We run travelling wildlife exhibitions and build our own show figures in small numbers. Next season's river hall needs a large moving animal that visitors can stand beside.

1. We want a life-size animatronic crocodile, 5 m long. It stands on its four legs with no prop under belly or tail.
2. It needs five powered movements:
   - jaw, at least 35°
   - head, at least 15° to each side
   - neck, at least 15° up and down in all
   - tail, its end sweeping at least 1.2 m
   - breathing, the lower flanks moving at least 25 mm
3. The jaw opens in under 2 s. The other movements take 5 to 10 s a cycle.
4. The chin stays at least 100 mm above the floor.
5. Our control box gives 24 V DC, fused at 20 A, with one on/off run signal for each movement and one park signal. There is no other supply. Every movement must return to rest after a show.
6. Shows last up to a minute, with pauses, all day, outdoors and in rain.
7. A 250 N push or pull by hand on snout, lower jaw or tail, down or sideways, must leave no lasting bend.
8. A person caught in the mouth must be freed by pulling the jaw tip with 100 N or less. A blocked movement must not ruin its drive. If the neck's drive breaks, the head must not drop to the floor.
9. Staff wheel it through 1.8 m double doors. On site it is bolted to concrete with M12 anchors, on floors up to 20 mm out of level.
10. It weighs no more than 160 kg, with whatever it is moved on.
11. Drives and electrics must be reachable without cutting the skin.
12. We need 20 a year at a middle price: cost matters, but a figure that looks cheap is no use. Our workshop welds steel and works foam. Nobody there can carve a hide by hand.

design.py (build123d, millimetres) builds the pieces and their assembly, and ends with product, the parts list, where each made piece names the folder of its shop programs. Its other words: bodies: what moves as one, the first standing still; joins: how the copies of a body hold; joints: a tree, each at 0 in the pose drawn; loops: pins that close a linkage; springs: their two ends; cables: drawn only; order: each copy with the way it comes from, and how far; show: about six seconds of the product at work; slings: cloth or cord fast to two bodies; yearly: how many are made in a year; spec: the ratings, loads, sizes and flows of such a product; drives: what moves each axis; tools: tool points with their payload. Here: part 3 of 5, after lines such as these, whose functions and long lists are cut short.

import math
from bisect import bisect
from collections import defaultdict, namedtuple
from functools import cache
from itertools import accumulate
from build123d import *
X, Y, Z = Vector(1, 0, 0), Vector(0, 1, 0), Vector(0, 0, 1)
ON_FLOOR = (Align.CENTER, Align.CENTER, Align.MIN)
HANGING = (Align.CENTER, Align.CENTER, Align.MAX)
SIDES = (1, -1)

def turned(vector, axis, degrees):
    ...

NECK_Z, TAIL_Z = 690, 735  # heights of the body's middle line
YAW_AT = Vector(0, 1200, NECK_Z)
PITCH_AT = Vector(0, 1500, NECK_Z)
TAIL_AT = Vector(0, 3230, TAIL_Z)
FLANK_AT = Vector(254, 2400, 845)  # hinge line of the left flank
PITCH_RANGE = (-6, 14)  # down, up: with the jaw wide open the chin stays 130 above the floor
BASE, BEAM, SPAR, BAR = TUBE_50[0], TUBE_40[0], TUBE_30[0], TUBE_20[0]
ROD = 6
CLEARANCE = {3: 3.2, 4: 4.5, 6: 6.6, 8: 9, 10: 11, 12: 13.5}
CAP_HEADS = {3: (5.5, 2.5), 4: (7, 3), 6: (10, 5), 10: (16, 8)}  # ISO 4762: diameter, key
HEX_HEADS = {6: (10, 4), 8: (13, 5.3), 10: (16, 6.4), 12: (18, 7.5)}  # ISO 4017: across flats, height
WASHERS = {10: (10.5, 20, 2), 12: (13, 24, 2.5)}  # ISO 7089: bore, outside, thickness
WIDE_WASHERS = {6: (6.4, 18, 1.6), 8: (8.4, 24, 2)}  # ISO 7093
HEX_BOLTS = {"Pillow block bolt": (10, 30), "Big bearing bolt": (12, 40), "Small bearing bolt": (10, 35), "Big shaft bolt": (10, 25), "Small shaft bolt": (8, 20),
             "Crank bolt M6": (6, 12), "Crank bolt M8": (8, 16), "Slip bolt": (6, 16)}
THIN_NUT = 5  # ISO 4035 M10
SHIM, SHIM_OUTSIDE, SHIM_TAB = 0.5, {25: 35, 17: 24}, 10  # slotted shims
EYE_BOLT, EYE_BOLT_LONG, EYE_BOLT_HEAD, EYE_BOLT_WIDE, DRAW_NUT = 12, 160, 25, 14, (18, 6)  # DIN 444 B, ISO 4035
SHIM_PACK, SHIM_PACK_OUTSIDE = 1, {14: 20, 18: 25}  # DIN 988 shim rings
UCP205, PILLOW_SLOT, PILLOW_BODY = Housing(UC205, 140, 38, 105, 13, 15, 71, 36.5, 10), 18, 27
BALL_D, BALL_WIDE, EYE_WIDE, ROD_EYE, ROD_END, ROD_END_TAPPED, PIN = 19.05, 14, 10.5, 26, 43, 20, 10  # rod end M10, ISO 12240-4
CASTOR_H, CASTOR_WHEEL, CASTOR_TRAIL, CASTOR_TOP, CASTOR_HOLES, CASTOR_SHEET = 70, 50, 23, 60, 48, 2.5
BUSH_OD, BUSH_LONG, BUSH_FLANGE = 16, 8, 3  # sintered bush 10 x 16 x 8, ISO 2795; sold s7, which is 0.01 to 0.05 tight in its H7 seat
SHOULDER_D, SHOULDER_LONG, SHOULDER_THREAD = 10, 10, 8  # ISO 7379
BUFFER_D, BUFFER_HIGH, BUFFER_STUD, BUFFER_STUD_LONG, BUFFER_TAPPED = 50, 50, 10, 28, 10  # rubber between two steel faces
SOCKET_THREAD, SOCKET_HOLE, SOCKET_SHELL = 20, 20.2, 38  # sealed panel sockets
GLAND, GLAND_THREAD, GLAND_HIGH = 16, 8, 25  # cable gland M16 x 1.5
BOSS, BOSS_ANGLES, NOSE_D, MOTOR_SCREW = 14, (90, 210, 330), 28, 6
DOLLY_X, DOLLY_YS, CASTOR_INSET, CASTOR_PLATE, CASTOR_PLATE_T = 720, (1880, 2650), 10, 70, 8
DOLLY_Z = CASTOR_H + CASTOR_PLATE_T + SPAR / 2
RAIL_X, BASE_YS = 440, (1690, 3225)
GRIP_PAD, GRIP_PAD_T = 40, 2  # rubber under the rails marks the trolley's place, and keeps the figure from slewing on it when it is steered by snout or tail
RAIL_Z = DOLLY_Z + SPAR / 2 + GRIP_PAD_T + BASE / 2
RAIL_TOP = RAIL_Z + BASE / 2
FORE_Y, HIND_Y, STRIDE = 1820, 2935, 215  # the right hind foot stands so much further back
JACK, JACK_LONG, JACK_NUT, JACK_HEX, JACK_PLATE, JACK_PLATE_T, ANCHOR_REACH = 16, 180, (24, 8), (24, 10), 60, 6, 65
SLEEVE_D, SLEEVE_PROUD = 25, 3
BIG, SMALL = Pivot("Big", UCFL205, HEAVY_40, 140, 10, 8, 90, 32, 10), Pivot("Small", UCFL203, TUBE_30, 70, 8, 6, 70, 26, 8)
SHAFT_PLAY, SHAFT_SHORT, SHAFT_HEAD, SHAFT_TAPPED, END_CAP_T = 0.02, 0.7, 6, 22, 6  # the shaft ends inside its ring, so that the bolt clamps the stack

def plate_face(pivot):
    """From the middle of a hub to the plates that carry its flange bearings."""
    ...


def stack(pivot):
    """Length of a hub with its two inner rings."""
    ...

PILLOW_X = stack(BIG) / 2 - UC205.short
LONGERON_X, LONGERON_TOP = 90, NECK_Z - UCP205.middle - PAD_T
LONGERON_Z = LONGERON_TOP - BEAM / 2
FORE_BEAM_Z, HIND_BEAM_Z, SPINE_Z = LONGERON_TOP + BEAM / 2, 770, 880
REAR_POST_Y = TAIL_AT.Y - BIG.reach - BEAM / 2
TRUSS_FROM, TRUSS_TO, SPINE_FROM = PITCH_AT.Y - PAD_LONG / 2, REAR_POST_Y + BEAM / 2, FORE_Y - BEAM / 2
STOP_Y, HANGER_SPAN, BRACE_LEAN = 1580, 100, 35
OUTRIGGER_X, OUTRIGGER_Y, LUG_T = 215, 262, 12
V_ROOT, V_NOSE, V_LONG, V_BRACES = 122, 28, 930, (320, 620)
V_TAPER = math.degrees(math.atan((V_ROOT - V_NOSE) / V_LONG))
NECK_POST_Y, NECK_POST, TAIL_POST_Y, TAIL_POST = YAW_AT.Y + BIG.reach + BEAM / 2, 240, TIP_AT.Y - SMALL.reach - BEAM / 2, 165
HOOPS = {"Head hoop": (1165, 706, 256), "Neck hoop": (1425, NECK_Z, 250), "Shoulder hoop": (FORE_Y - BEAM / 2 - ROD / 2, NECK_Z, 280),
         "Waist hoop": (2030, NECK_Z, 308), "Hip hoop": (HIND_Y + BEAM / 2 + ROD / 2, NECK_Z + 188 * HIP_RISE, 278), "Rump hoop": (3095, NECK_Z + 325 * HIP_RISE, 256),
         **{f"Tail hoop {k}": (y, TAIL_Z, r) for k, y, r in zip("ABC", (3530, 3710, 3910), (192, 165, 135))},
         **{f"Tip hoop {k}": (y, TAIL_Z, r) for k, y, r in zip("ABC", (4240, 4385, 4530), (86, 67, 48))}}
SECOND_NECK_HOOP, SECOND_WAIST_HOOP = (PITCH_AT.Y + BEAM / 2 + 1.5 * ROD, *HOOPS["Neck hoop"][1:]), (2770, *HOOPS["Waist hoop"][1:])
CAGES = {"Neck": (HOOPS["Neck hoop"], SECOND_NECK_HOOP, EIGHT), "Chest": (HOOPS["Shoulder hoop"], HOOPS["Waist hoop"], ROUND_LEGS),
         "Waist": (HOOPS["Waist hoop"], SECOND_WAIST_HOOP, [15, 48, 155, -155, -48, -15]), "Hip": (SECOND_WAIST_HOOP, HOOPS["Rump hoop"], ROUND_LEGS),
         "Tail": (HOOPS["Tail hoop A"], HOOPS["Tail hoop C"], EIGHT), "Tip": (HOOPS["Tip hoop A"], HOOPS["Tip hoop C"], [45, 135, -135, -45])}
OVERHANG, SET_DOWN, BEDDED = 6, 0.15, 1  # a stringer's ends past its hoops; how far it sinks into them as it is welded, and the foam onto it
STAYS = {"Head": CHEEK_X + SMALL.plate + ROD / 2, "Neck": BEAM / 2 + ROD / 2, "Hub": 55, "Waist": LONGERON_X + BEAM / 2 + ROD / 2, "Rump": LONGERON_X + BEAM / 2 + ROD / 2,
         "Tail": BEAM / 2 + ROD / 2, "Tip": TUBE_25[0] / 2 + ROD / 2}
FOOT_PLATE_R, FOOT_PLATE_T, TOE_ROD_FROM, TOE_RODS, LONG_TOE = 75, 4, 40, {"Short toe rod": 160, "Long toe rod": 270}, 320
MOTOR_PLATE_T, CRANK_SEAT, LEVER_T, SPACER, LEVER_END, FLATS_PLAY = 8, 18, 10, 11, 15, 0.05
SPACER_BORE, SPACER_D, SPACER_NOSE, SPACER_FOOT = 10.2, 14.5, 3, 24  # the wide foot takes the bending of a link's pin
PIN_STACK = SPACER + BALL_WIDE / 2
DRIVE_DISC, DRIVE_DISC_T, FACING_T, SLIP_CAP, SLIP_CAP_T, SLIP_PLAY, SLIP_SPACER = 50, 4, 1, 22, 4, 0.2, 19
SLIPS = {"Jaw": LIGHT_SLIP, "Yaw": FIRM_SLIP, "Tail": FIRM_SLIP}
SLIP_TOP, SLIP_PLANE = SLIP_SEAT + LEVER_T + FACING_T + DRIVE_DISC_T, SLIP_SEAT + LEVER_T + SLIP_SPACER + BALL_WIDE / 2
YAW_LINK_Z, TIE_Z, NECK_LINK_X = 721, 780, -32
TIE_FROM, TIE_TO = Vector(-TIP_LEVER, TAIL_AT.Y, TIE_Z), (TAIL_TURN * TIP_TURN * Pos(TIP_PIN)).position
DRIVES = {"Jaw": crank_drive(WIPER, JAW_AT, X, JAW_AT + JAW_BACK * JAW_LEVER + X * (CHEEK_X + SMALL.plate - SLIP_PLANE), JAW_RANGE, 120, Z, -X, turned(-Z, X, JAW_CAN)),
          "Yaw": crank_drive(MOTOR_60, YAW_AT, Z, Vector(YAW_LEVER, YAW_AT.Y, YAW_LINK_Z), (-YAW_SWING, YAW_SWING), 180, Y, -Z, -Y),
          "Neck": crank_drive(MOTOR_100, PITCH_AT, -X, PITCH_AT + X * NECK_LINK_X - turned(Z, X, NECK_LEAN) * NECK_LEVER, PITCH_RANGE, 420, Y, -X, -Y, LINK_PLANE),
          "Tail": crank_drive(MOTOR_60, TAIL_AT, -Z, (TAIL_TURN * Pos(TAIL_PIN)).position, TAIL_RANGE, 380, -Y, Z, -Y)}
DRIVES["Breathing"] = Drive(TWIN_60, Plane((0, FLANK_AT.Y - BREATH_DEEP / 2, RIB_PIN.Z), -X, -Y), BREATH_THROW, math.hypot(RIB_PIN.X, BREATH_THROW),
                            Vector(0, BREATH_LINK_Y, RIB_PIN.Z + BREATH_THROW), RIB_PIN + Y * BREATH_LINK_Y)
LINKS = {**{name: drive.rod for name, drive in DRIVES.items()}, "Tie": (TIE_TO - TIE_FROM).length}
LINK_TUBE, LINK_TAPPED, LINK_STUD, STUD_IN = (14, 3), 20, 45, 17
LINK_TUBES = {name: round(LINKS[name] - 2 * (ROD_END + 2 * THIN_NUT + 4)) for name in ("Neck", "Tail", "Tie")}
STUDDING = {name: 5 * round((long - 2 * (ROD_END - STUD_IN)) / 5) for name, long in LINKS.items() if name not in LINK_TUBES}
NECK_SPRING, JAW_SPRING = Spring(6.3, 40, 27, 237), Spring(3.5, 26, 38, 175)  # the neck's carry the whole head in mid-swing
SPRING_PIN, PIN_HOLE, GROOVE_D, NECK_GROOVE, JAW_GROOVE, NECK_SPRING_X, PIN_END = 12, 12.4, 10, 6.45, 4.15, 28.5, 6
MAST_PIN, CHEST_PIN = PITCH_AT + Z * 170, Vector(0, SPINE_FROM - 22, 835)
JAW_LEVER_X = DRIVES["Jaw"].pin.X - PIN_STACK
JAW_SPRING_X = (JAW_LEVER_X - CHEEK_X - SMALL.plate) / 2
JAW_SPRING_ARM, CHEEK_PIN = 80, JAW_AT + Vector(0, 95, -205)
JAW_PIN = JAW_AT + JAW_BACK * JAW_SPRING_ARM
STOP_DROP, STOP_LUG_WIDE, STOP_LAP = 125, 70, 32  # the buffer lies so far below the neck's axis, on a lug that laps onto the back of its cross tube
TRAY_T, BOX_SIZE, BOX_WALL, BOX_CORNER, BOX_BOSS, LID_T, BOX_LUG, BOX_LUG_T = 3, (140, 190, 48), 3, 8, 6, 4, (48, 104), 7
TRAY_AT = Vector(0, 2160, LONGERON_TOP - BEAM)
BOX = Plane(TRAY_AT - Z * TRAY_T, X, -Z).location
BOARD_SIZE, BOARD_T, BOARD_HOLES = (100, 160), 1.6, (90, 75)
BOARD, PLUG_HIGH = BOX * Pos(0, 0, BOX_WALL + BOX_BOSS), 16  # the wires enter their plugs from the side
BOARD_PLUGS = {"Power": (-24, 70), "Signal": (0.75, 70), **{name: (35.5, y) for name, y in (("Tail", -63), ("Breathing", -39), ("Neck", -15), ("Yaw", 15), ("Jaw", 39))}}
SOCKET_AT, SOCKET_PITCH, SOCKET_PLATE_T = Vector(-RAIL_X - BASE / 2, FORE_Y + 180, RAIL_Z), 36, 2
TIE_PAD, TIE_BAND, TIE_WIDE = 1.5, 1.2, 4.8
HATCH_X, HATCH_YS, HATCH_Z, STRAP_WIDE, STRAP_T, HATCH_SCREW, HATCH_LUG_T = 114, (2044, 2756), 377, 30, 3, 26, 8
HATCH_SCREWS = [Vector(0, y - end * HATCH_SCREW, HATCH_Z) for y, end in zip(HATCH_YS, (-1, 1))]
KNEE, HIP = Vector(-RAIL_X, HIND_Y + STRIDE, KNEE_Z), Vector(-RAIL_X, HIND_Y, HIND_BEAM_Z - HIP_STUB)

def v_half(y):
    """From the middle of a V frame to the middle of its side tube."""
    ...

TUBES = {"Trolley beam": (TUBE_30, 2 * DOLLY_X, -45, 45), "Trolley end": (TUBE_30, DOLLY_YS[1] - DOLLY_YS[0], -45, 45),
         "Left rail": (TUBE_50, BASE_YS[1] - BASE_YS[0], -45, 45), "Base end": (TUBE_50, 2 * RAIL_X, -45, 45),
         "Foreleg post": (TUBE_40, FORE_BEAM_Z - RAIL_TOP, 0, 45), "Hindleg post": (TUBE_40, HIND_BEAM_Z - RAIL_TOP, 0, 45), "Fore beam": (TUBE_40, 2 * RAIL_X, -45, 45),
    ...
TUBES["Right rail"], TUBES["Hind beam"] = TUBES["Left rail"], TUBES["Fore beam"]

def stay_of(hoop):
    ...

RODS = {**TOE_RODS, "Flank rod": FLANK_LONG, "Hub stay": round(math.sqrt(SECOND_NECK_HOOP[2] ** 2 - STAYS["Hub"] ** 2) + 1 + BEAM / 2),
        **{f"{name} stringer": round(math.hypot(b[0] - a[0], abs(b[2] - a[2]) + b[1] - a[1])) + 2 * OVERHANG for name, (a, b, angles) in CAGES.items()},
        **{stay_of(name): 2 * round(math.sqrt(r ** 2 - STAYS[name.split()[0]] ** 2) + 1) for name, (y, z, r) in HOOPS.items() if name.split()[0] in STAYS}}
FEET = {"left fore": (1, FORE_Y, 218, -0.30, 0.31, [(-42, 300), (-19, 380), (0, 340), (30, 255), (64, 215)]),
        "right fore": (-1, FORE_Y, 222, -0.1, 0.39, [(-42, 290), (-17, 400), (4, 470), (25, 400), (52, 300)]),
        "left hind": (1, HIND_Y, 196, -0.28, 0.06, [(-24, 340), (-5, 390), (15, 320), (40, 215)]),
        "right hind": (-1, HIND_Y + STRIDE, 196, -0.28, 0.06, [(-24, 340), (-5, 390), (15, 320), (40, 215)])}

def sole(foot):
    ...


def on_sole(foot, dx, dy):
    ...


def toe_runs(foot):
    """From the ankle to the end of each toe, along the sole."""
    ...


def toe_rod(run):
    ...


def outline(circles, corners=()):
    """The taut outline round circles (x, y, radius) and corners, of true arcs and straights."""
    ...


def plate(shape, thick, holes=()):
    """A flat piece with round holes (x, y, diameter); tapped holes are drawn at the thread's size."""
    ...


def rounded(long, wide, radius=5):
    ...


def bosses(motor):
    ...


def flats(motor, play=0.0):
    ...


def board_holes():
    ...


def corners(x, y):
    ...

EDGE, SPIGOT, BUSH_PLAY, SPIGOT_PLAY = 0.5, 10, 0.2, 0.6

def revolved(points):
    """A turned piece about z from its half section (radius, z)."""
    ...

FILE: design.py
def hub_bush(pivot):
    """Its spigot goes down into the hub's tube."""
    bore, spigot, r = (pivot.unit.insert.bore + BUSH_PLAY) / 2, pivot.tube[0] / 2 - pivot.tube[1] - SPIGOT_PLAY / 2, pivot.tube[0] / 2 - 1
    top = pivot.collar - SHIM
    return revolved([(bore + EDGE, -SPIGOT), (spigot - EDGE, -SPIGOT), (spigot, EDGE - SPIGOT), (spigot, 0), (r, 0), (r, top - EDGE), (r - EDGE, top),
                     (bore + EDGE, top), (bore, top - EDGE), (bore, EDGE - SPIGOT)])


def make_big_hub_bush():
    return hub_bush(BIG)


def make_small_hub_bush():
    return hub_bush(SMALL)


def footed_spacer(high):
    bore, r, foot, step = SPACER_BORE / 2, SPACER_D / 2, SPACER_FOOT / 2, high - SPACER_NOSE
    return revolved([(bore, 0), (foot - EDGE, 0), (foot, EDGE), (foot, step - EDGE), (foot - EDGE, step), (r, step), (r, high - EDGE), (r - EDGE, high), (bore, high)])


def make_link_spacer():
    return footed_spacer(SPACER)


def make_crank_spacer():
    """It lifts the link over a slip hub."""
    return footed_spacer(SLIP_SPACER)


def make_flank_spacer():
    bore, r = SPACER_BORE / 2, SPACER_D / 2
    return revolved([(bore, 0), (r - EDGE, 0), (r, EDGE), (r, SPACER - EDGE), (r - EDGE, SPACER), (bore, SPACER)])


def spring_pin(long, grooves, wide):
    with BuildPart() as pin:
        Cylinder(SPRING_PIN / 2, long, align=ON_FLOOR)
        chamfer(pin.edges().filter_by(GeomType.CIRCLE), EDGE)
        for z in grooves:
            with BuildSketch(Plane.XY.offset(z - wide / 2)):
                Circle(SPRING_PIN)
                Circle(GROOVE_D / 2, mode=Mode.SUBTRACT)
            extrude(amount=wide, mode=Mode.SUBTRACT)
    return pin.part


SPRING_PINS = {"Neck": (2 * (NECK_SPRING_X + PIN_END), [PIN_END, 2 * NECK_SPRING_X + PIN_END], NECK_GROOVE),
               "Jaw": (JAW_LEVER_X - JAW_SPRING_X + PIN_END, [JAW_LEVER_X - JAW_SPRING_X], JAW_GROOVE)}


def make_neck_spring_pin():
    return spring_pin(*SPRING_PINS["Neck"])


def make_jaw_spring_pin():
    return spring_pin(*SPRING_PINS["Jaw"])


def fitted(spring, a, b):
    """A spring's length over the middles of its hooks' wire, round the pins at a and b."""
    return (b - a).length + GROOVE_D + spring.wire


def coil(spring, long):
    with BuildPart() as piece:
        with BuildSketch():
            Circle(spring.outside / 2)
            Circle(spring.outside / 2 - spring.wire, mode=Mode.SUBTRACT)
        extrude(amount=long)
    return piece.part


def make_neck_spring():
    return coil(NECK_SPRING, fitted(NECK_SPRING, MAST_PIN, CHEST_PIN))


def make_jaw_spring():
    return coil(JAW_SPRING, fitted(JAW_SPRING, JAW_PIN, CHEEK_PIN))


# ---------------------------------------------------------------- bought: fasteners
def shank(d, long):
    with BuildPart() as piece:
        Cylinder(d / 2, long, align=HANGING)
        chamfer(piece.edges().group_by(Axis.Z)[0], min(0.6, d / 8))
    return piece.part


def hexagon(flat, high):
    with BuildPart() as piece:
        Cylinder(0.58 * flat, high, align=ON_FLOOR)
        chamfer(piece.edges().filter_by(GeomType.CIRCLE), 0.06 * flat)
        with BuildSketch():
            RegularPolygon(flat / 2, 6, major_radius=False)
        extrude(amount=high, mode=Mode.INTERSECT)
    return piece.part


def cap_screw(d, long):
    head, key = CAP_HEADS[d]
    with BuildPart() as screw:
        Cylinder(head / 2, d, align=ON_FLOOR)
        chamfer(screw.edges().group_by(Axis.Z)[-1], d / 12)
        with BuildSketch(Plane.XY.offset(d)):
            RegularPolygon(key / 2, 6, major_radius=False)
        extrude(amount=-0.55 * d, mode=Mode.SUBTRACT)
        add(shank(d, long))
    return screw.part


def hex_bolt(d, long):
    with BuildPart() as bolt:
        add(hexagon(*HEX_HEADS[d]))
        add(shank(d, long))
    return bolt.part


def nut(d, flat, high, ring=0):
    with BuildPart() as piece:
        add(hexagon(flat, high))
        if ring:
            with Locations((0, 0, high)):
                Cone(0.47 * flat, 0.4 * flat, ring, align=ON_FLOOR)
        Hole(d / 2)
    return piece.part


def washer(bore, outside, thick):
    return revolved([(bore / 2, 0), (outside / 2, 0), (outside / 2, thick), (bore / 2, thick)])


def slotted_shim(bore):
    """It slides over its shaft from +x, where it has a tab."""
    r = SHIM_OUTSIDE[bore] / 2
    with BuildSketch() as shape:
        add(outline([(0, 0, r), (r + SHIM_TAB / 2, 0, SHIM_TAB / 2)]))
        with Locations((-r, 0)):
            SlotCenterToCenter(2 * r, bore + BUSH_PLAY, mode=Mode.SUBTRACT)
    return plate(shape.sketch, SHIM)


def disc_spring(slip):
    """As it sits."""
    bore, outside, thick, free = slip.size
    high = free - slip.travel
    return revolved([(outside / 2, 0), (outside / 2, thick), (bore / 2, high), (bore / 2, high - thick)])


def facing(motor):
    return washer(motor.shaft + SLIP_PLAY, DRIVE_DISC, FACING_T)


def shim_pack(motor):
    return washer(motor.shaft + 2 * FLATS_PLAY, SHIM_PACK_OUTSIDE[motor.shaft], SHIM_PACK)


def make_draw_bolt():
    with BuildPart() as bolt:
        add(shank(EYE_BOLT, EYE_BOLT_LONG))
        Cylinder(EYE_BOLT_HEAD / 2, EYE_BOLT_WIDE, rotation=(0, 90, 0))
        Cylinder((SPRING_PIN + 0.05) / 2, EYE_BOLT_WIDE, rotation=(0, 90, 0), mode=Mode.SUBTRACT)
    return bolt.part


def make_grip_pad():
    return plate(rounded(GRIP_PAD, GRIP_PAD), GRIP_PAD_T)


def make_levelling_foot():
    """The stud stands on z = 0, and the plate's lug takes a floor anchor."""
    with BuildPart() as foot:
        with Locations((0, 0, -JACK_HEX[1] - JACK_PLATE_T)):
            add(plate(outline([(0, 0, JACK_PLATE / 2), (ANCHOR_REACH, 0, 16)]), JACK_PLATE_T, [(ANCHOR_REACH, 0, CLEARANCE[12])]))
        with Locations((0, 0, -JACK_HEX[1])):
            add(hexagon(*JACK_HEX))
        add(shank(JACK, JACK_LONG), rotation=(180, 0, 0))
    return foot.part


def studding(name):
    return shank(PIN, STUDDING[name])


def cable_tie(d):
    """A tie drawn tight round a cable along x, on its adhesive pad at z = 0."""
    with BuildPart() as tie:
        Box(4 * TIE_WIDE, 10, TIE_PAD, align=ON_FLOOR)
        with Locations(Plane((0, 0, TIE_PAD + d / 2), Y, X)):
            Cylinder(d / 2 + TIE_BAND, TIE_WIDE)
            Cylinder(d / 2 - 0.05, TIE_WIDE, mode=Mode.SUBTRACT)
        with Locations((0, 0, TIE_PAD + d + TIE_BAND / 2)):  # its head
            Box(TIE_WIDE + 2, 6, 5, align=ON_FLOOR)
    return tie.part


def make_hinge_screw():
    with BuildPart() as screw:
        add(revolved([(0, -13), (3.3, -13), (SHOULDER_THREAD / 2, -12.3), (SHOULDER_THREAD / 2, -2.8), (3.1, -2.8), (3.1, 0), (SHOULDER_D / 2 - 0.02, 0),
                      (SHOULDER_D / 2 - 0.02, SHOULDER_LONG), (8, SHOULDER_LONG), (8, SHOULDER_LONG + 6.4), (7.4, SHOULDER_LONG + 7), (0, SHOULDER_LONG + 7)]))
        with BuildSketch(Plane.XY.offset(SHOULDER_LONG + 7)):
            RegularPolygon(2.5, 6, major_radius=False)
        extrude(amount=-4.2, mode=Mode.SUBTRACT)
    return screw.part


def make_hinge_bush():
    foot = BUSH_FLANGE - BUSH_LONG
    return revolved([(SHOULDER_D / 2, foot), (BUSH_OD / 2 - 0.4, foot), (BUSH_OD / 2, foot + 0.4), (BUSH_OD / 2, 0), (11, 0), (11, BUSH_FLANGE), (SHOULDER_D / 2, BUSH_FLANGE)])


def gland_seat(name):
    """Where a cable leaves the box: the harness at its end, the motors' leads at its side."""
    (x, y), z = BOARD_PLUGS[name], BOX_WALL + BOX_BOSS + BOARD_T + PLUG_HIGH
    return Plane((BOX_SIZE[0] / 2, y, z), Z, X) if name in DRIVES else Plane((x, BOX_SIZE[1] / 2, z), Z, Y)


def lid_screws():
    return corners(BOX_SIZE[0] / 2 - BOX_CORNER, BOX_SIZE[1] / 2 - BOX_CORNER)


def make_board_box():
    wide, long, high = BOX_SIZE
    with BuildPart() as box:
        extrude(rounded(wide, long, BOX_CORNER), amount=high)
        with BuildSketch(Plane.XY.offset(BOX_WALL)):
            RectangleRounded(wide - 2 * BOX_WALL, long - 2 * BOX_WALL, BOX_CORNER - BOX_WALL)
            with Locations(*lid_screws()):
                Circle(BOX_CORNER - 1, mode=Mode.SUBTRACT)
        extrude(amount=high, mode=Mode.SUBTRACT)
        with BuildSketch():  # lugs
            with Locations(*corners(BOX_LUG[0], BOX_LUG[1] - 4)):
                RectangleRounded(16, 22, 5)
            with Locations(*corners(*BOX_LUG)):
                Circle(CLEARANCE[4] / 2, mode=Mode.SUBTRACT)
            Rectangle(wide, long - BOX_WALL, mode=Mode.SUBTRACT)
        extrude(amount=BOX_LUG_T)
        with Locations(*((x, y, BOX_WALL + BOX_BOSS) for x, y in board_holes())):
            Cylinder(3.5, BOX_BOSS, align=HANGING)
            Hole(1.5, BOX_BOSS)
        with Locations(*((x, y, high) for x, y in lid_screws())):
            Hole(2, 10)
        with Locations(*(gland_seat(name) for name in BOARD_PLUGS)):
            Hole(GLAND / 2, BOX_WALL + 1)
    return box.part


def make_box_lid():
    """Its gasket is foamed into it."""
    return plate(rounded(*BOX_SIZE[:2], BOX_CORNER), LID_T, [(x, y, CLEARANCE[4]) for x, y in lid_screws()])


def make_box_gland():
    with BuildPart() as gland:
        add(revolved([(0, -GLAND_THREAD), (GLAND / 2, -GLAND_THREAD), (GLAND / 2, 0), (7.6, 0), (7.6, 5.5), (10.6, 5.5), (10.6, 19), (7.6, GLAND_HIGH), (0, GLAND_HIGH)]))
        add(hexagon(19, 3.5))
        Hole(5)
    return gland.part


def make_neck_buffer():
    with BuildPart() as buffer:
        Cylinder(BUFFER_D / 2, BUFFER_HIGH, align=ON_FLOOR)
        with Locations((0, 0, BUFFER_HIGH)):
            Hole(BUFFER_STUD / 2, BUFFER_TAPPED)
        add(shank(BUFFER_STUD, BUFFER_STUD_LONG))
    return buffer.part


def panel_socket(pins, middle, pin_d):
    """The panel lies on z = 0, the plug comes from above, and a sealed back shell grips the cable."""
    r = SOCKET_THREAD / 2
    with BuildPart() as socket:
        add(revolved([(0, -SOCKET_SHELL), (7, -SOCKET_SHELL), (r, 8 - SOCKET_SHELL), (r, -2.5), (12, -2.5), (12, 0), (r, 0), (r, 13), (8.5, 13), (8.5, 1), (0, 1)]))
        with Locations((0, 8.5, 1)):  # the slot for the plug's key
            Box(2.2, 1.2, 13, align=ON_FLOOR, mode=Mode.SUBTRACT)
        with BuildSketch():
            with PolarLocations(5.5, pins):
                Circle(pin_d / 2)
            if middle:
                Circle(pin_d / 2)
        extrude(amount=11)
    return socket.part


def make_power_socket():
    return panel_socket(4, False, 2)


def make_signal_socket():
    return panel_socket(7, True, 1.5)


def make_socket_nut():
    with BuildPart() as piece:
        with BuildSketch():
            RegularPolygon(11.5, 6, major_radius=False)
            Circle(SOCKET_THREAD / 2, mode=Mode.SUBTRACT)
        extrude(amount=2)
    return piece.part


# ---------------------------------------------------------------- bought: bearings, rod ends, castors and motors
def grease_nipple(reach):
    return revolved([(0, 0), (3.5, 0), (3.5, reach + 3), (2.2, reach + 3), (2.2, reach + 7), (0, reach + 7)])


def flange_housing(unit):
    ear, seat = (unit.length - unit.bolts) / 2, unit.insert.seat
    with BuildPart() as housing:
        extrude(outline([(0, 0, unit.width / 2), *((side * unit.bolts / 2, 0, ear) for side in SIDES)]), amount=unit.foot, dir=Z)
        fillet(housing.edges().group_by(Axis.Z)[-1], 1.5)
        with Locations((0, 0, unit.foot)):
            Cone(unit.width / 2 - 2, 0.46 * unit.width, unit.height - unit.foot, align=ON_FLOOR)
        with Locations(Plane((0, 0, (unit.foot + unit.height) / 2 + 1), z_dir=turned(X, Z, -50))):
            add(grease_nipple(unit.width / 2 + 1))
        with Locations((0, 0, unit.middle)):  # the insert swivels in this seat
            Sphere(seat / 2 + 0.02, mode=Mode.SUBTRACT)
        Cylinder(0.43 * unit.width, 0.7 * unit.foot, mode=Mode.SUBTRACT)
        with Locations(*((side * unit.bolts / 2, 0) for side in SIDES)):
            Hole(unit.hole / 2)
    return housing.part


def make_pillow_housing():
    unit = UCP205
    hub = unit.height - unit.middle
    with BuildPart() as housing:
        extrude(rounded(unit.length, unit.width, 11), amount=unit.foot)
        fillet(housing.edges().group_by(Axis.Z)[-1], 2)
        with BuildSketch(Plane.XZ):
            add(outline([(0, unit.middle, hub)], [(side * 1.12 * hub, 1) for side in SIDES]))
        extrude(amount=PILLOW_BODY / 2, both=True)
        with Locations(Plane((0, 0, unit.middle), z_dir=turned(Z, Y, 40))):
            add(grease_nipple(hub))
        with Locations((0, 0, unit.middle)):
            Sphere(unit.insert.seat / 2 + 0.02, rotation=(90, 0, 0), mode=Mode.SUBTRACT)
        Box(1.7 * hub, unit.width - 14, 0.6 * unit.foot, mode=Mode.SUBTRACT)
        with BuildSketch():
            with Locations(*((side * unit.bolts / 2, 0) for side in SIDES)):
                SlotOverall(PILLOW_SLOT, unit.hole)
        extrude(amount=unit.foot, mode=Mode.SUBTRACT)
    return housing.part


def outer_ring(unit):
    insert = unit.insert
    with BuildPart() as ring:
        Sphere(insert.seat / 2)
        Cylinder(insert.seat, insert.width, mode=Mode.INTERSECT)
        Hole(insert.rim / 2 + 0.05)
        with Locations(*((0, 0, side * insert.width / 2) for side in SIDES)):  # the seals lie a little deep
            Cylinder(0.2 * insert.rim + 0.3 * insert.seat, 2.4, mode=Mode.SUBTRACT)
    return ring.part


def inner_ring(unit):
    insert = unit.insert
    with BuildPart() as ring:
        Cylinder(insert.rim / 2, insert.long, align=ON_FLOOR)
        chamfer(ring.edges().filter_by(GeomType.CIRCLE), 0.6)
        Hole(insert.bore / 2)
        for angle in (-100, 20):  # two grub screws, just under the surface
            side = Pos(0, 0, insert.long - insert.grub) * Rot(0, 0, angle + 180 * (unit == UCP205)) * Pos(insert.rim / 2, 0, 0) * Rot(0, 90, 0)
            with Locations(side):
                Cylinder(3, 1.6, mode=Mode.SUBTRACT)
            with BuildSketch(Plane(side)):
                RegularPolygon(1.5, 6, major_radius=False)
            extrude(amount=-3, mode=Mode.SUBTRACT)
    return ring.part


def make_rod_end():
    with BuildPart() as body:
        Cylinder(ROD_EYE / 2, EYE_WIDE, rotation=(90, 0, 0))
        fillet(body.edges().filter_by(GeomType.CIRCLE), 0.15 * EYE_WIDE)
        with BuildSketch(Plane.XY.offset(-ROD_END)):
            RegularPolygon(8.5, 6, major_radius=False)
        extrude(amount=6.5)
        with Locations((0, 0, -ROD_END)):
            Cylinder(7.5, ROD_END - BALL_D / 4 - ROD_EYE / 4, align=ON_FLOOR)
            Cylinder(PIN / 2, ROD_END_TAPPED, align=ON_FLOOR, mode=Mode.SUBTRACT)
        with Locations(*((0, side * EYE_WIDE / 2, 0) for side in SIDES)):  # the race lies a little below the eye's faces
            Cylinder(0.35 * BALL_D + 0.15 * ROD_EYE, 0.1 * EYE_WIDE, rotation=(90, 0, 0), mode=Mode.SUBTRACT)
        Sphere(BALL_D / 2 + 0.03, mode=Mode.SUBTRACT)
    return body.part


def make_rod_end_ball():
    with BuildPart() as ball:
        Sphere(BALL_D / 2)
        Box(BALL_D, BALL_WIDE, BALL_D, mode=Mode.INTERSECT)
        Cylinder(PIN / 2, BALL_WIDE, rotation=(90, 0, 0), mode=Mode.SUBTRACT)
    return ball.part


AXLE = Vector(-CASTOR_TRAIL, 0, CASTOR_WHEEL / 2 - CASTOR_H)
FORK_TOP, FORK_WIDE, RACE, TREAD = -10, 25, 40, 20


def make_castor_top():
    with BuildPart() as top:
        extrude(rounded(CASTOR_TOP, CASTOR_TOP), amount=-CASTOR_SHEET)
        with GridLocations(CASTOR_HOLES, CASTOR_HOLES, 2, 2):
            Hole(3.1)
        add(revolved([(0, -1), (14.4, -1), (14.4, -CASTOR_SHEET), (18.4, -5.9), (4, -5.9), (4, -12.1), (5.8, -12.1), (3.6, -14), (0, -14)]))  # upper race and king pin
    return top.part


def make_castor_fork():
    with BuildPart() as fork:
        with BuildSketch(Plane.YZ):  # bent sheet: a crown and two legs
            with Locations((0, FORK_TOP - CASTOR_H)):
                RectangleRounded(FORK_WIDE + 2 * CASTOR_SHEET, 2 * CASTOR_H, 5)
                RectangleRounded(FORK_WIDE, 2 * CASTOR_H - 2 * CASTOR_SHEET, 3, mode=Mode.SUBTRACT)
        extrude(amount=CASTOR_H, both=True)
        with BuildSketch(Plane.XZ):
            add(outline([(AXLE.X, AXLE.Z, 7.8)], [(side * RACE / 2, z) for side in SIDES for z in (FORK_TOP, FORK_TOP - 8)]))
        extrude(amount=CASTOR_H, both=True, mode=Mode.INTERSECT)
        with Locations((0, 0, FORK_TOP)):  # lower race
            Cone(RACE / 2, 18.4, 4, align=ON_FLOOR)
            Cylinder(4.1, 12, mode=Mode.SUBTRACT)
        with Locations(Location((2 - RACE / 2, 0, FORK_TOP - CASTOR_SHEET / 2), (0, -12, 0))):  # brake pedal
            Box(40, FORK_WIDE - 8, CASTOR_SHEET - 1, align=(Align.MAX, Align.CENTER, Align.CENTER))
        for side in SIDES:  # axle bolt and nut
            with Locations(Plane(AXLE + Y * (side * (FORK_WIDE / 2 + CASTOR_SHEET)), X, Y * side)):
                add(hexagon(*HEX_HEADS[6]))
                Cylinder(3, FORK_WIDE, align=HANGING)
    return fork.part


def make_castor_wheel():
    with BuildPart() as wheel:
        with Locations(Location(AXLE, (90, 0, 0))):
            Cylinder(CASTOR_WHEEL / 2, TREAD)
            fillet(wheel.edges().filter_by(GeomType.CIRCLE), 0.16 * TREAD)
            with Locations(*((0, 0, side * TREAD / 2) for side in SIDES)):  # the rim lies in from the tread
                Cylinder(0.38 * CASTOR_WHEEL, 0.06 * TREAD, mode=Mode.SUBTRACT)
                Cylinder(0.33 * CASTOR_WHEEL, 0.6 * TREAD, mode=Mode.SUBTRACT)
            Cylinder(7.4, FORK_WIDE - 0.4)
            Hole(3.1)
    return wheel.part


def motor_plug(motor):
    """The face of the four-pole plug, which looks along the can."""
    return Vector(motor.box + 12, -12, -BOSS - motor.deep / 2)


def gearmotor(motor, twin=False):
    """The mounting face is z = 0, the shaft points up, and the can along x."""
    middle, back = -BOSS - motor.deep / 2, -BOSS - motor.deep
    with BuildPart() as case:
        with Locations((0, 0, middle)):
            Cylinder(motor.box, motor.deep)
        fillet(case.edges().filter_by(GeomType.CIRCLE), 5)
        with Locations(Plane((0, motor.worm, middle), z_dir=X)):  # worm housing and can
            end, r = motor.box - 4 + motor.long, motor.can / 2
            add(revolved([(0, -motor.box + 4), (12, -motor.box + 4), (14, motor.box - 16), (r, motor.box - 10), (r, end - 8), (r - 4, end - 4), (11, end - 4), (9, end), (0, end)]))
        with Locations(motor_plug(motor)):
            Box(24, 20, 16, align=(Align.MAX, Align.CENTER, Align.CENTER))
        with Locations(*bosses(motor)):
            Cylinder(7, BOSS + 1, align=HANGING)
            Hole(MOTOR_SCREW / 2, BOSS - 1)
        with Locations((0, 0, 10)):  # nose
            Cylinder(NOSE_D / 2, 10 - (back - BOSS - 10 if twin else middle), align=HANGING)
            Hole(motor.shaft / 2 + 0.03, None if twin else 10 - middle)
    return case.part


def shaft_end(name):
    return SLIP_TOP + SLIPS[name].size.free - SLIPS[name].travel if name in SLIPS else CRANK_SEAT + LEVER_T - EDGE


def motor_shaft(name, twin=False):
    """The output, with a collar for its crank, two flats and an end thread."""
    motor = DRIVES[name].motor
    middle, collar = -BOSS - motor.deep / 2, CRANK_SEAT - SHIM_PACK * (name in SLIPS)
    with BuildPart() as output:
        with Locations((0, 0, middle + 0.1 * (not twin))):
            Cylinder(motor.shaft / 2, collar - 1 - middle, align=ON_FLOOR)
        with Locations((0, 0, collar)):
            Cylinder(motor.shaft / 2 + 3, collar - 10.1, align=HANGING)
        with BuildSketch(Plane.XY.offset(collar)):
            add(flats(motor))
        extrude(amount=shaft_end(name) - collar)
        chamfer(output.edges().group_by(Axis.Z)[-1], EDGE)
        with Locations((0, 0, shaft_end(name))):
            Hole(motor.thread / 2, 2 * motor.thread + 1.5)
        if twin:
            mirror(about=Plane.XY.offset(middle))
    return output.part


# ---------------------------------------------------------------- putting it together
PLACES, BODIES, BUSHES, JOINS, JOINTS, LOOPS, SPRINGS, SLINGS = defaultdict(list), defaultdict(list, frame=[]), {}, [], [], [], [], []


def xyz(vector):
    return [round(c, 4) for c in vector]


def lay(origin, z_dir, x_dir=None):
    return Plane(origin=origin, x_dir=x_dir, z_dir=z_dir).location


class Bench:
    """A body's pieces in the order in which they go together; `at` carries them from the straight animal into the pose."""

    def __init__(self, body, at=Location(), group=None):
        self.body, self.at, self.steps, self.group = body, at, [], group or body

    def point(self, point):
        return (self.at * Pos(point)).position

    def way(self, way):
        return self.point(way) - self.at.position

    def add(self, name, place, body=None):
        PLACES[name].append(self.at * place)
        copy = f"{name}-{len(PLACES[name])}"
        BODIES[body or self.body].append(copy)
        return copy

    def step(self, copies, way, travel):
        """way: where the copies come from, or several moves from their place outward."""
        moves = {"path": [xyz(self.way(move)) for move in way]} if isinstance(way, list) else {"from": xyz(self.way(way).normalized()), "travel": travel}
        self.steps.append({"put": copies, **(moves if self.steps else {})})

    def put(self, name, place, way=Z, travel=100, body=None, **joins):
        copy = self.add(name, place, body)
        self.step([copy], way, travel)
        JOINS.extend([copy, other, kind] for kind, others in joins.items() for other in others)
        return copy

    def screws(self, name, places, travel=40, body=None):
        """Screws, washers or nuts that go in together along their own axis."""
        copies = [self.add(name, place, body) for place in places]
        self.step(copies, Plane(places[0]).z_dir, travel)
        return copies

    def take(self, other, way, travel=100):
        """What was built aside on another bench."""
        self.steps.insert(0, {"group": other.group, "steps": other.steps})
        self.step(["@" + other.group], way, travel)


def hinge(name, on, moves, at, axis, limits=None):
    JOINTS.append({"name": name, "type": "hinge", "on": on, "moves": moves, "at": xyz(at), "axis": xyz(axis), **({"range": list(limits)} if limits else {})})


def in_tree_order(joints, bodies=("frame",)):
    """Each joint after the one that carries it."""
    carried = [joint for joint in joints if joint["on"] in bodies]
    return carried and carried + in_tree_order(joints, [joint["moves"] for joint in carried])


def hub(bench, pivot, at, axis, face):
    """A hub: its tube, with a bush welded into each end."""
    tube = bench.put(f"{pivot.name} hub", lay(at - axis * (pivot.hub / 2 - pivot.collar), axis, face))
    for way in (axis, -axis):
        BUSHES[bench.body, sum(way) > 0] = bench.put(f"{pivot.name} hub bush", lay(at + way * (pivot.hub / 2 - pivot.collar), way), way, 30, weld=[tube])
    return tube


def bearing_plates(bench, pivot, at, post):
    for side in SIDES:
        bench.put(f"{pivot.name} bearing plate", lay(at + Z * (side * plate_face(pivot)), Z * side, Y * (1 if at == YAW_AT else -1)), Y * (-1 if at == YAW_AT else 1), weld=[post])


def bearing(bench, name, unit, seat, moves, way, travel, through=0):
    """A housed bearing with its two bolts, which have nuts if they go through a plate; the inner ring turns with the shaft."""
    insert = seat * Pos(0, 0, unit.middle) * Rot(90 * (unit == UCP205), 0, 0)
    bench.step([bench.add(f"{name} housing", seat), bench.add(f"{name} outer ring", insert), bench.add(f"{name} inner ring", insert * Pos(0, 0, -unit.insert.short), moves)], way, travel)
    holes = [seat * Pos(side * unit.bolts / 2, 0, unit.foot) for side in SIDES]
    bench.screws(f"Washer M{unit.bolt}", holes, 20)
    bench.screws(f"{name} bolt", [hole * Pos(0, 0, WASHERS[unit.bolt][2]) for hole in holes], HEX_BOLTS[f"{name} bolt"][1] + 2)
    if through:
        bench.screws(f"Lock nut M{unit.bolt}", [hole * Pos(0, 0, -unit.foot - through) * Rot(180, 0, 0) for hole in holes], 20)


def flange_bearings(bench, pivot, at, axis, moves, way):
    for inward in (axis, -axis):
        bearing(bench, f"{pivot.name} bearing", pivot.unit, lay(at - inward * plate_face(pivot), inward, Y), moves, way, 160, pivot.plate)


def pivot_shaft(bench, pivot, at, way, moves, beside=X):
    """The shaft goes in from one end and the shims from beside it, and its end bolt clamps rings and hub."""
    bench.put(f"{pivot.name} shaft", lay(at + way * (stack(pivot) / 2), -way), way, stack(pivot) + 15, moves)
    for out in (way, -way):
        bench.put(f"Shim {pivot.unit.insert.bore}", lay(at + out * (pivot.hub / 2 - SHIM), out, beside), beside, 40, moves, glue=[BUSHES[moves, sum(out) > 0]])
    end = lay(at - way * (stack(pivot) / 2), -way)
    bench.screws(f"{pivot.name} end cap", [end], 20, moves)
    bench.screws(f"{pivot.name} shaft bolt", [end * Pos(0, 0, END_CAP_T)], 30, moves)


def spacer(bench, at, way, body, carrier, name="Link spacer", high=SPACER):
    """It is bonded to its lever or crank, centred by the link's pin, before the link is offered."""
    bench.put(name, lay(at - way * (high + BALL_WIDE / 2), way), way, 15, body, glue=[carrier])


def crank_on(bench, name, mount, pin):
    """A crank that points to its pin, with its spacer and the slip hub, or the washer and bolt, that keep it on the shaft."""
    motor, body, way = DRIVES[name].motor, f"{name.lower()} crank", mount.z_dir
    out = mount.to_local_coords(pin)
    seat = mount.location * Pos(0, 0, CRANK_SEAT) * Rot(0, 0, math.degrees(math.atan2(out.Y, out.X)))
    if name in SLIPS:
        slip, seat = SLIPS[name], seat * Pos(0, 0, -SHIM_PACK)
        layers = [(f"Shim pack {motor.shaft}", SHIM_PACK), (slip.disc, DRIVE_DISC_T), (slip.facing, FACING_T), (f"{name} crank", LEVER_T), (slip.facing, FACING_T),
                  (slip.disc, DRIVE_DISC_T), (slip.spring, shaft_end(name) - SLIP_TOP), ("Slip cap", SLIP_CAP_T), ("Slip bolt", 0)]
    else:
        layers = [(f"{name} crank", LEVER_T), (f"Wide washer M{motor.thread}", WIDE_WASHERS[motor.thread][2]), (f"Crank bolt M{motor.thread}", 0)]
    stacked = {}
    for piece, thick in layers:
        stacked[piece] = bench.put(piece, seat, way, 24, body)
        seat *= Pos(0, 0, thick)
    kind = ("Crank spacer", SLIP_SPACER) if name in SLIPS else ("Flank spacer",) if name == "Breathing" else ()
    spacer(bench, pin, way, body, stacked[f"{name} crank"], *kind)


def motor_on(bench, name, piece, out):
    """A gearmotor on its plate, with its crank. out: the moves that free it once its shaft has left the plate."""
    drive, body = DRIVES[name], f"{name.lower()} crank"
    mount, arm = drive.mount, drive.mount.to_local_coords(drive.crank_pin)
    parts = [bench.add(f"{piece} case", mount.location), bench.add(f"{piece} output", mount.location * Rot(0, 0, math.degrees(math.atan2(arm.Y, arm.X))), body)]
    bench.step(parts, [mount.z_dir * -round(shaft_end(name) + 4), *out], 0)
    bench.screws("Motor screw", [mount.location * Pos(x, y, SMALL.plate if name == "Jaw" else MOTOR_PLATE_T) for x, y in bosses(drive.motor)], 24)
    crank_on(bench, name, mount, drive.crank_pin)
    hinge(body, bench.body, body, mount.origin, mount.z_dir)
    return parts

def link(name, body, ends, axis):
    """Studding or a tube between two rod ends, whose nuts set its length; ends: each eye's place and the body whose pin it sits on."""
    bench, (a, b) = Bench(body), (end[0] for end in ends)
    run = (b - a).normalized()
    if name in LINK_TUBES:
        bench.put(f"{name} link tube", lay((a + b) / 2 - run * (LINK_TUBES[name] / 2), run))
    else:
        bench.put(f"{name} studding", lay((a + b) / 2 + run * (STUDDING[name] / 2), run))
    for (at, holder), way in zip(ends, (-run, run)):
        eye = lay(at, way, axis.cross(way))
        if name in LINK_TUBES:
            bench.screws("Link stud", [eye * Pos(0, 0, STUD_IN - ROD_END)], 20)
            bench.screws("Link nut", [eye * Pos(0, 0, (LINK_TUBES[name] - LINKS[name]) / 2)], 40)
        bench.screws("Link nut", [eye * Pos(0, 0, -ROD_END - THIN_NUT)], 30)
        bench.step([bench.add("Rod end", eye), bench.add("Rod end ball", eye, holder)], way, 25)
    hinge(body, ends[0][1], body, a, axis)
    LOOPS.append({"between": [body, ends[1][1]], "at": xyz(b), "axis": xyz(axis)})
    return bench


def link_pin(bench, at, way, body, name="Link pin"):
    bench.screws(name, [lay(at + way * (BALL_WIDE / 2), way)], 50, body)


def connect(bench, name, rocker, arm, way, out):
    """The link of a drive, pinned to crank and lever. arm: that lever; way: the side from which its pin goes in; out: the link's way out."""
    drive, crank_body = DRIVES[name], f"{name.lower()} crank"
    shaft_way = drive.mount.z_dir
    spacer(bench, drive.pin, way, rocker, arm)
    bench.take(link(name, f"{name.lower()} link", [(drive.crank_pin, crank_body), (drive.pin, rocker)], shaft_way), out)
    link_pin(bench, drive.crank_pin, shaft_way, crank_body, "Crank pin" if name in SLIPS else "Link pin")
    link_pin(bench, drive.pin, way, rocker)


def spring(bench, name, size, ends, way):
    (body_a, a), (body_b, b) = ends
    run = (b - a).normalized()
    a, b = a - run * ((GROOVE_D + size.wire) / 2), b + run * ((GROOVE_D + size.wire) / 2)
    SPRINGS.append({"copy": bench.put(name, lay(a, run, X.cross(run)), way, 60, body_a), "from": [body_a, xyz(a)], "to": [body_b, xyz(b)]})


def stayed_hoop(bench, name, carriers, across, way, place=None, frame=Location()):
    """A hoop on two stays that are welded to the sides of the carriers; it is threaded on from `way`."""
    y, z = (place or HOOPS[name])[:2]
    centre, gap = Vector(0, y, z), STAYS[name.split()[0]]
    stays = [bench.put(stay_of(name), frame * lay(centre - way * ROD + across * (side * gap), across.cross(Y)), across * side, 60, weld=[carrier])
             for side, carrier in zip(SIDES, carriers)]
    return bench.put(name, frame * lay(centre, Y, Z), way, 1500, weld=stays)


def stringers(bench, name, hoops, frame=Location()):
    """Rods laid lengthwise over the hoops of a cage."""
    first, last, angles = CAGES[name]
    rods = []
    for angle in angles:
        out = turned(Z, Y, angle)
        a, b = (Vector(0, y, z) + out * r for y, z, r in (first, last))
        lift = (b - a).cross(out.cross(Y)).normalized()
        lift *= math.copysign(ROD - SET_DOWN, lift.dot(out))
        rods.append(bench.put(f"{name} stringer", frame * lay((a + b) / 2 + lift, b - a), out, 60, weld=hoops))
    return rods


def mitred_frame(bench, names, x, ys, z):
    """Four tubes: the left and right sides and the two ends."""
    left = bench.put(names[0], lay((x, ys[0], z), Y, X))
    ends = [bench.put(names[2], lay((-x, y, z), X, Y * side), weld=[left]) for y, side in zip(ys, (-1, 1))]
    return [left, bench.put(names[1], lay((-x, ys[0], z), Y, -X), weld=ends)], ends


def v_frame(bench, plane, carriers):
    """The V of a jaw; its plane's y runs to the nose."""
    place = lambda x, y, z_dir, x_dir: plane.location * lay((x, y, 0), z_dir, x_dir)
    across = lambda name, y: place(-TUBES[name][1] / 2, y, X, -Y)
    root = bench.put("V root", across("V root", 0), plane.y_dir, weld=carriers)
    sides = []
    for side in SIDES:
        run = turned(Y, Z, side * V_TAPER)
        sides.append(bench.put("V side", place(side * v_half(SPAR / 2), SPAR / 2, run, turned(X * -side, Z, side * V_TAPER)), plane.y_dir, weld=[root]))
    for name, y in (("V rear brace", V_BRACES[0]), ("V front brace", V_BRACES[1]), ("V nose", V_LONG)):
        bench.put(name, across(name, y), plane.z_dir, weld=sides)
    return sides


# the trunk's truss is welded aside, and the waist hoops are threaded over it before the legs' beams go in
truss = Bench("frame", group="truss")
NECK_MOUNT, TAIL_MOUNT, BREATH_MOUNT = (DRIVES[name].mount for name in ("Neck", "Tail", "Breathing"))
BREATH_Y = BREATH_MOUNT.origin.Y - MOTOR_PLATE_T - BEAM / 2
longerons = [truss.put("Longeron", lay((LONGERON_X, TRUSS_FROM, LONGERON_Z), Y, X))]
crosses = [truss.put("Cross tube", lay((BEAM / 2 - LONGERON_X, y, LONGERON_Z), X, Y), weld=longerons)
           for y in (STOP_Y, NECK_MOUNT.origin.Y - HANGER_SPAN / 2, NECK_MOUNT.origin.Y + HANGER_SPAN / 2, BREATH_Y, REAR_POST_Y - BEAM)]
longerons += [truss.put("Longeron", lay((-LONGERON_X, TRUSS_FROM, LONGERON_Z), Y, X), -X, weld=crosses)]
for side, longeron in zip(SIDES, longerons):
    truss.put("Pillow pad", lay((side * PILLOW_X, PITCH_AT.Y, LONGERON_TOP), Z, Y), weld=[longeron])
STOP_AT = Vector(NECK_LINK_X + PIN_STACK + LEVER_T / 2, STOP_Y + BEAM / 2, PITCH_AT.Z - STOP_DROP)
truss.put("Stop lug", lay(STOP_AT, Y, -X), -Z, weld=crosses[:1])
truss.put("Neck motor plate", NECK_MOUNT.location, -Z, weld=crosses[1:3])
truss.put("Motor plate", BREATH_MOUNT.location, Y, weld=crosses[3:4])
truss.put("Motor plate", TAIL_MOUNT.location, weld=longerons[:1])
truss.put("Board tray", Pos(TRAY_AT - Z * TRAY_T), -Z, weld=longerons)
rear_post = truss.put("Rear post", lay((0, REAR_POST_Y, LONGERON_Z - BEAM / 2), Z, X), Y, weld=crosses[4:])
braces = [truss.put("Truss brace", lay((0, BREATH_Y + side * 14, LONGERON_TOP), turned(Z, X, -side * BRACE_LEAN), turned(Y * side, X, -side * BRACE_LEAN)), weld=crosses[3:4]) for side in SIDES]
spine = truss.put("Spine", lay((0, SPINE_FROM, SPINE_Z), Y, X), weld=[rear_post, *braces])
for end in SIDES:
    outrigger = truss.put("Outrigger", lay((-OUTRIGGER_X, FLANK_AT.Y + end * OUTRIGGER_Y, FLANK_AT.Z), X, Y), X, 500, weld=[spine])
    for side in SIDES:
        truss.put("Hinge lug", lay((side * FLANK_AT.X, FLANK_AT.Y + end * (OUTRIGGER_Y + SPAR / 2), FLANK_AT.Z), Y * end, X * side), X * side, weld=[outrigger])
waist = [stayed_hoop(truss, "Waist hoop", longerons, X, -Y), stayed_hoop(truss, "Waist hoop", longerons, X, Y, SECOND_WAIST_HOOP)]
for at, end, ring in zip(HATCH_SCREWS, (-1, 1), waist):
    truss.put("Hatch lug", lay(at + Z * STRAP_T, Z, Y * end), Y * -end, 30, weld=[ring])
fore_beam = truss.put("Fore beam", lay((-RAIL_X, FORE_Y, FORE_BEAM_Z), X, Z), X, 1000, weld=longerons)
truss.put("Chest post", lay((0, FORE_Y, FORE_BEAM_Z + BEAM / 2), Z, X), -Y, weld=[fore_beam, spine])
hip_posts = [truss.put("Hip post", lay((side * LONGERON_X, HIND_Y, LONGERON_TOP), Z, X), weld=[longeron]) for side, longeron in zip(SIDES, longerons)]
hind_beam = truss.put("Hind beam", lay((-RAIL_X, HIND_Y, HIND_BEAM_Z), X, Z), X, 1000, weld=hip_posts)
truss.put("Spine post", lay((0, HIND_Y, HIND_BEAM_Z + BEAM / 2), Z, X), X, weld=[hind_beam, spine])
shoulder, hip = (truss.put(name, lay((0, *HOOPS[name][:2]), Y, Z), way, 500, weld=[beam]) for name, way, beam in (("Shoulder hoop", -Y, fore_beam), ("Hip hoop", Y, hind_beam)))
rump_hoop = stayed_hoop(truss, "Rump hoop", longerons, X, Y)
bearing_plates(truss, BIG, TAIL_AT, rear_post)
tie_anchor = truss.put("Tie anchor", Pos(TIE_FROM - Z * (PIN_STACK + LEVER_T)), Y, weld=[rear_post])
trunk_rods = stringers(truss, "Chest", [shoulder, waist[0]]) + stringers(truss, "Waist", waist) + stringers(truss, "Hip", [waist[1], hip, rump_hoop])

# the base, with the legs' posts, is welded to the truss
base = Bench("frame", group="base")
rails, _ = mitred_frame(base, ("Left rail", "Right rail", "Base end"), RAIL_X, BASE_YS, RAIL_Z)
socket_plate = lay(SOCKET_AT, Y, -X)
base.put("Socket plate", socket_plate, -X, weld=rails[1:])
JACKS = [Vector(side * RAIL_X, y, RAIL_Z - BASE / 2 - SLEEVE_PROUD) for side, y, *_ in FEET.values()]
for at in JACKS:
    base.put("Foot sleeve", Pos(at), weld=[rails[at.X < 0]])
posts, foot_plates = {}, {}
for foot, (side, y, *_) in FEET.items():
    name, beam = ("Foreleg post", fore_beam) if y == FORE_Y else ("Hindleg post", hind_beam)
    if foot == "right hind":
        posts[foot] = base.put("Shank post", lay((-RAIL_X, y, RAIL_TOP), Z, Y), weld=rails[1:])
        thigh = base.put("Thigh tube", lay(KNEE, HIP - KNEE, (HIP - KNEE).cross(X)), weld=[posts[foot]])
        base.put("Hip stub", lay(HIP, Z, -X), weld=[thigh, beam])
    else:
        posts[foot] = base.put(name, lay((side * RAIL_X, y, RAIL_TOP), Z, X * side), weld=[rails[side < 0], beam])
    plane = sole(foot)
    edge = plane.origin + on_sole(foot, 0, -BEAM / 2 + FOOT_PLATE_T * plane.z_dir.Y) - plane.z_dir * FOOT_PLATE_T
    foot_plates[foot] = base.put("Foot plate", lay(edge, plane.z_dir, plane.x_dir), -Y, weld=[posts[foot]])
    for run in toe_runs(foot):
        name = toe_rod(run)
        base.put(name, lay(plane.origin + plane.z_dir * (ROD / 2) + run.normalized() * (TOE_ROD_FROM + RODS[name] / 2), run), weld=[foot_plates[foot]])
base.take(truss, Z, 500)
for at in JACKS:
    jack, under = Bench("frame", group=f"foot {JACKS.index(at) + 1}"), at - Z * JACK_NUT[1]
    jack.put("Levelling foot", lay(under, Z, X * -math.copysign(1, at.X)))
    jack.put("Foot nut", Pos(under), Z, JACK_LONG + 5)
    base.take(jack, -Z, JACK_LONG + 5)

# the trolley, on which the base stands loose
frame = Bench("frame")
trolley_ends, trolley_beams = mitred_frame(frame, ("Trolley end", "Trolley end", "Trolley beam"), DOLLY_X, DOLLY_YS, DOLLY_Z)
CASTORS = [Vector(side * (DOLLY_X - CASTOR_INSET), y - end * CASTOR_INSET, CASTOR_H) for side in SIDES for y, end in zip(DOLLY_YS, (-1, 1))]
for k, at in enumerate(CASTORS):
    frame.put("Castor plate", Pos(at), -Z, 60, weld=[trolley_ends[k // 2], trolley_beams[k % 2]])
for k, at in enumerate(CASTORS, 1):
    top = lay(at, Z, X * math.copysign(1, at.X) * -1)
    frame.step([frame.add("Castor top", top), frame.add("Castor fork", top, f"castor {k}"), frame.add("Castor wheel", top, f"wheel {k}")], -Z, 40)
    frame.screws("Castor screw", [top * lay((a * CASTOR_HOLES / 2, b * CASTOR_HOLES / 2, -CASTOR_SHEET), -Z) for a in SIDES for b in SIDES], 9)
    hinge(f"castor {k}", "frame", f"castor {k}", at, Z)
    hinge(f"wheel {k}", f"castor {k}", f"wheel {k}", (top * Pos(AXLE)).position, Y)
for side, rail in zip(SIDES, rails):
    for y, beam in zip(DOLLY_YS, trolley_beams):
        base.put("Grip pad", Pos(side * RAIL_X, y, DOLLY_Z + SPAR / 2), -Z, 20, glue=[rail], rests=[beam])
frame.take(base, Z, 200)

# what is bolted to the trunk
for side in SIDES:
    bearing(frame, "Pillow block", UCP205, lay(PITCH_AT + Vector(side * PILLOW_X, 0, -UCP205.middle), Z, Y * -side), "neck", Z, 100)
flange_bearings(frame, BIG, TAIL_AT, Z, "tail", Y)
frame.screws("Neck buffer", [lay(STOP_AT, -Y)])
frame.screws(f"Lock nut M{BUFFER_STUD}", [lay(STOP_AT + Y * LEVER_T, Y)], 20)
MOTORS = {"Neck": motor_on(frame, "Neck", "Neck motor", [Z * 14, Y * -700]), "Tail": motor_on(frame, "Tail", "Gearmotor", [X * 8, Y * -200, X * 400])}
spacer(frame, TIE_FROM, Z, "frame", tie_anchor)
case = Bench("frame", group="box")
case.put("Board box", BOX)
for names in ([name for name in BOARD_PLUGS if name in DRIVES], [name for name in BOARD_PLUGS if name not in DRIVES]):
    case.screws("Box gland", [BOX * gland_seat(name).location for name in names], 12)
case.put("Motor board", BOARD, -Z, 50)
case.screws("Board screw", [BOARD * Pos(x, y, BOARD_T) for x, y in board_holes()], 50)
frame.take(case, [Z * -60, X * 450])
frame.screws("Box screw", [BOX * Pos(x, y, BOX_LUG_T) for x, y in corners(*BOX_LUG)], 60)
frame.put("Box lid", BOX * Pos(0, 0, BOX_SIZE[2]), [Z * -10, X * 450])
frame.screws("Box screw", [BOX * Pos(x, y, BOX_SIZE[2] + LID_T) for x, y in lid_screws()], 20)
SOCKETS = [socket_plate * Pos((k + 0.6) * SOCKET_PITCH, 0, 0) for k in (0, 1)]
for name, place in zip(("Power socket", "Signal socket"), SOCKETS):
    frame.put(name, place, -Y, 30)
frame.screws("Socket nut", [place * Pos(0, 0, SOCKET_PLATE_T) for place in SOCKETS], 20)

# neck
neck = Bench("neck")
YAW_MOUNT = DRIVES["Yaw"].mount
neck_hub = hub(neck, BIG, PITCH_AT, X, Y)
neck_tube = neck.put("Neck tube", lay((0, NECK_POST_Y + BEAM / 2, NECK_Z), Y, X), -Y, weld=[neck_hub])
neck_post = neck.put("Neck post", lay((0, NECK_POST_Y, NECK_Z - NECK_POST / 2), Z, X), -Y, weld=[neck_tube])
bearing_plates(neck, BIG, YAW_AT, neck_post)
neck.put("Yaw motor plate", YAW_MOUNT.location, X, weld=[neck_post])
neck_lever = neck.put("Neck lever", lay(PITCH_AT + X * (NECK_LINK_X + PIN_STACK + LEVER_T), -X, -Z), -Z, weld=[neck_hub, neck_tube])
mast = neck.put("Spring mast", lay(PITCH_AT - X * (LEVER_T / 2), X, Z), weld=[neck_hub, neck_tube])
neck.put("Neck spring pin", lay(MAST_PIN - X * (NECK_SPRING_X + PIN_END), X), X, weld=[mast])
# the neck's cage carries no foam: it keeps the skin off the yaw crank and the springs
hub_stays = [neck.put("Hub stay", Pos(side * STAYS["Hub"], SECOND_NECK_HOOP[0] - ROD, NECK_Z + (RODS["Hub stay"] - BEAM) / 2), Y, 60, weld=[neck_hub]) for side in SIDES]
stringers(neck, "Neck", [stayed_hoop(neck, "Neck hoop", [neck_tube] * 2, X, -Y), neck.put("Neck hoop", lay((0, *SECOND_NECK_HOOP[:2]), Y, Z), Y, weld=hub_stays)])
flange_bearings(neck, BIG, YAW_AT, Z, "head", -Y)
MOTORS["Yaw"] = motor_on(neck, "Yaw", "Gearmotor", [Y * -300])
frame.take(neck, -Y, 300)
pivot_shaft(frame, BIG, PITCH_AT, X, "neck", Z)
hinge("neck pitch", "frame", "neck", PITCH_AT, -X, PITCH_RANGE)
connect(frame, "Neck", "neck", neck_lever, -X, [X * -45, Y * 600, X * -400])
# the springs are hooked on slack, and the draw bolt's lock nut then stretches them until its thin nut seats on the post
draw = Bench("frame", group="draw bolt")
draw_bolt = draw.put("Draw bolt", lay(CHEST_PIN, -Y, X))
draw.put("Draw nut", lay((0, SPINE_FROM, CHEST_PIN.Z), -Y), Y, EYE_BOLT_LONG)
draw.put("Neck spring pin", lay(CHEST_PIN - X * (NECK_SPRING_X + PIN_END), X), X, 45, glue=[draw_bolt])
frame.take(draw, [Y * -145, X * 400])
DRAW_SEAT = lay((0, FORE_Y + BEAM / 2, CHEST_PIN.Z), Y)
frame.screws(f"Washer M{EYE_BOLT}", [DRAW_SEAT], 105)
frame.screws(f"Lock nut M{EYE_BOLT}", [DRAW_SEAT * Pos(0, 0, WASHERS[EYE_BOLT][2])], 105)
for side in SIDES:
    spring(frame, "Neck spring", NECK_SPRING, [("neck", MAST_PIN + X * (side * NECK_SPRING_X)), ("frame", CHEST_PIN + X * (side * NECK_SPRING_X))], X * side)

# the cables' ties, which the cables are drawn through
CABLE_D, TIES = {"Power": 8, "Signal": 7, "Jaw": 7, "Yaw": 7, "Neck": 9, "Breathing": 7, "Tail": 7}, defaultdict(list)


def tie(cable, carrier, at, up, way, body="frame"):
    d = CABLE_D[cable]
    frame.put(f"Cable tie {d}", lay(at, up, way), up, 10, body, glue=[carrier])
    TIES[cable].append((Vector(at) + up * (TIE_PAD + d / 2), way))


for name, beside in (("Power", -6), ("Signal", 6)):
    tie(name, fore_beam, (-230, FORE_Y + BEAM / 2, FORE_BEAM_Z + beside), Y, X)
    tie(name, longerons[1], (beside - LONGERON_X, 1955, TRAY_AT.Z), -Z, Y)
for y in (2400, 2560):
    tie("Tail", longerons[0], (LONGERON_X, y, LONGERON_TOP), Z, Y)
for name, x in (("Jaw", 32), ("Yaw", 44)):
    tie(name, fore_beam, (x, FORE_Y, FORE_BEAM_Z + BEAM / 2), Z, -Y)
    tie(name, neck_hub, (x, PITCH_AT.Y, NECK_Z + BEAM / 2), Z, -Y, "neck")
tie("Jaw", neck_post, (BEAM / 2, NECK_POST_Y, NECK_Z - 25), X, -Y, "neck")
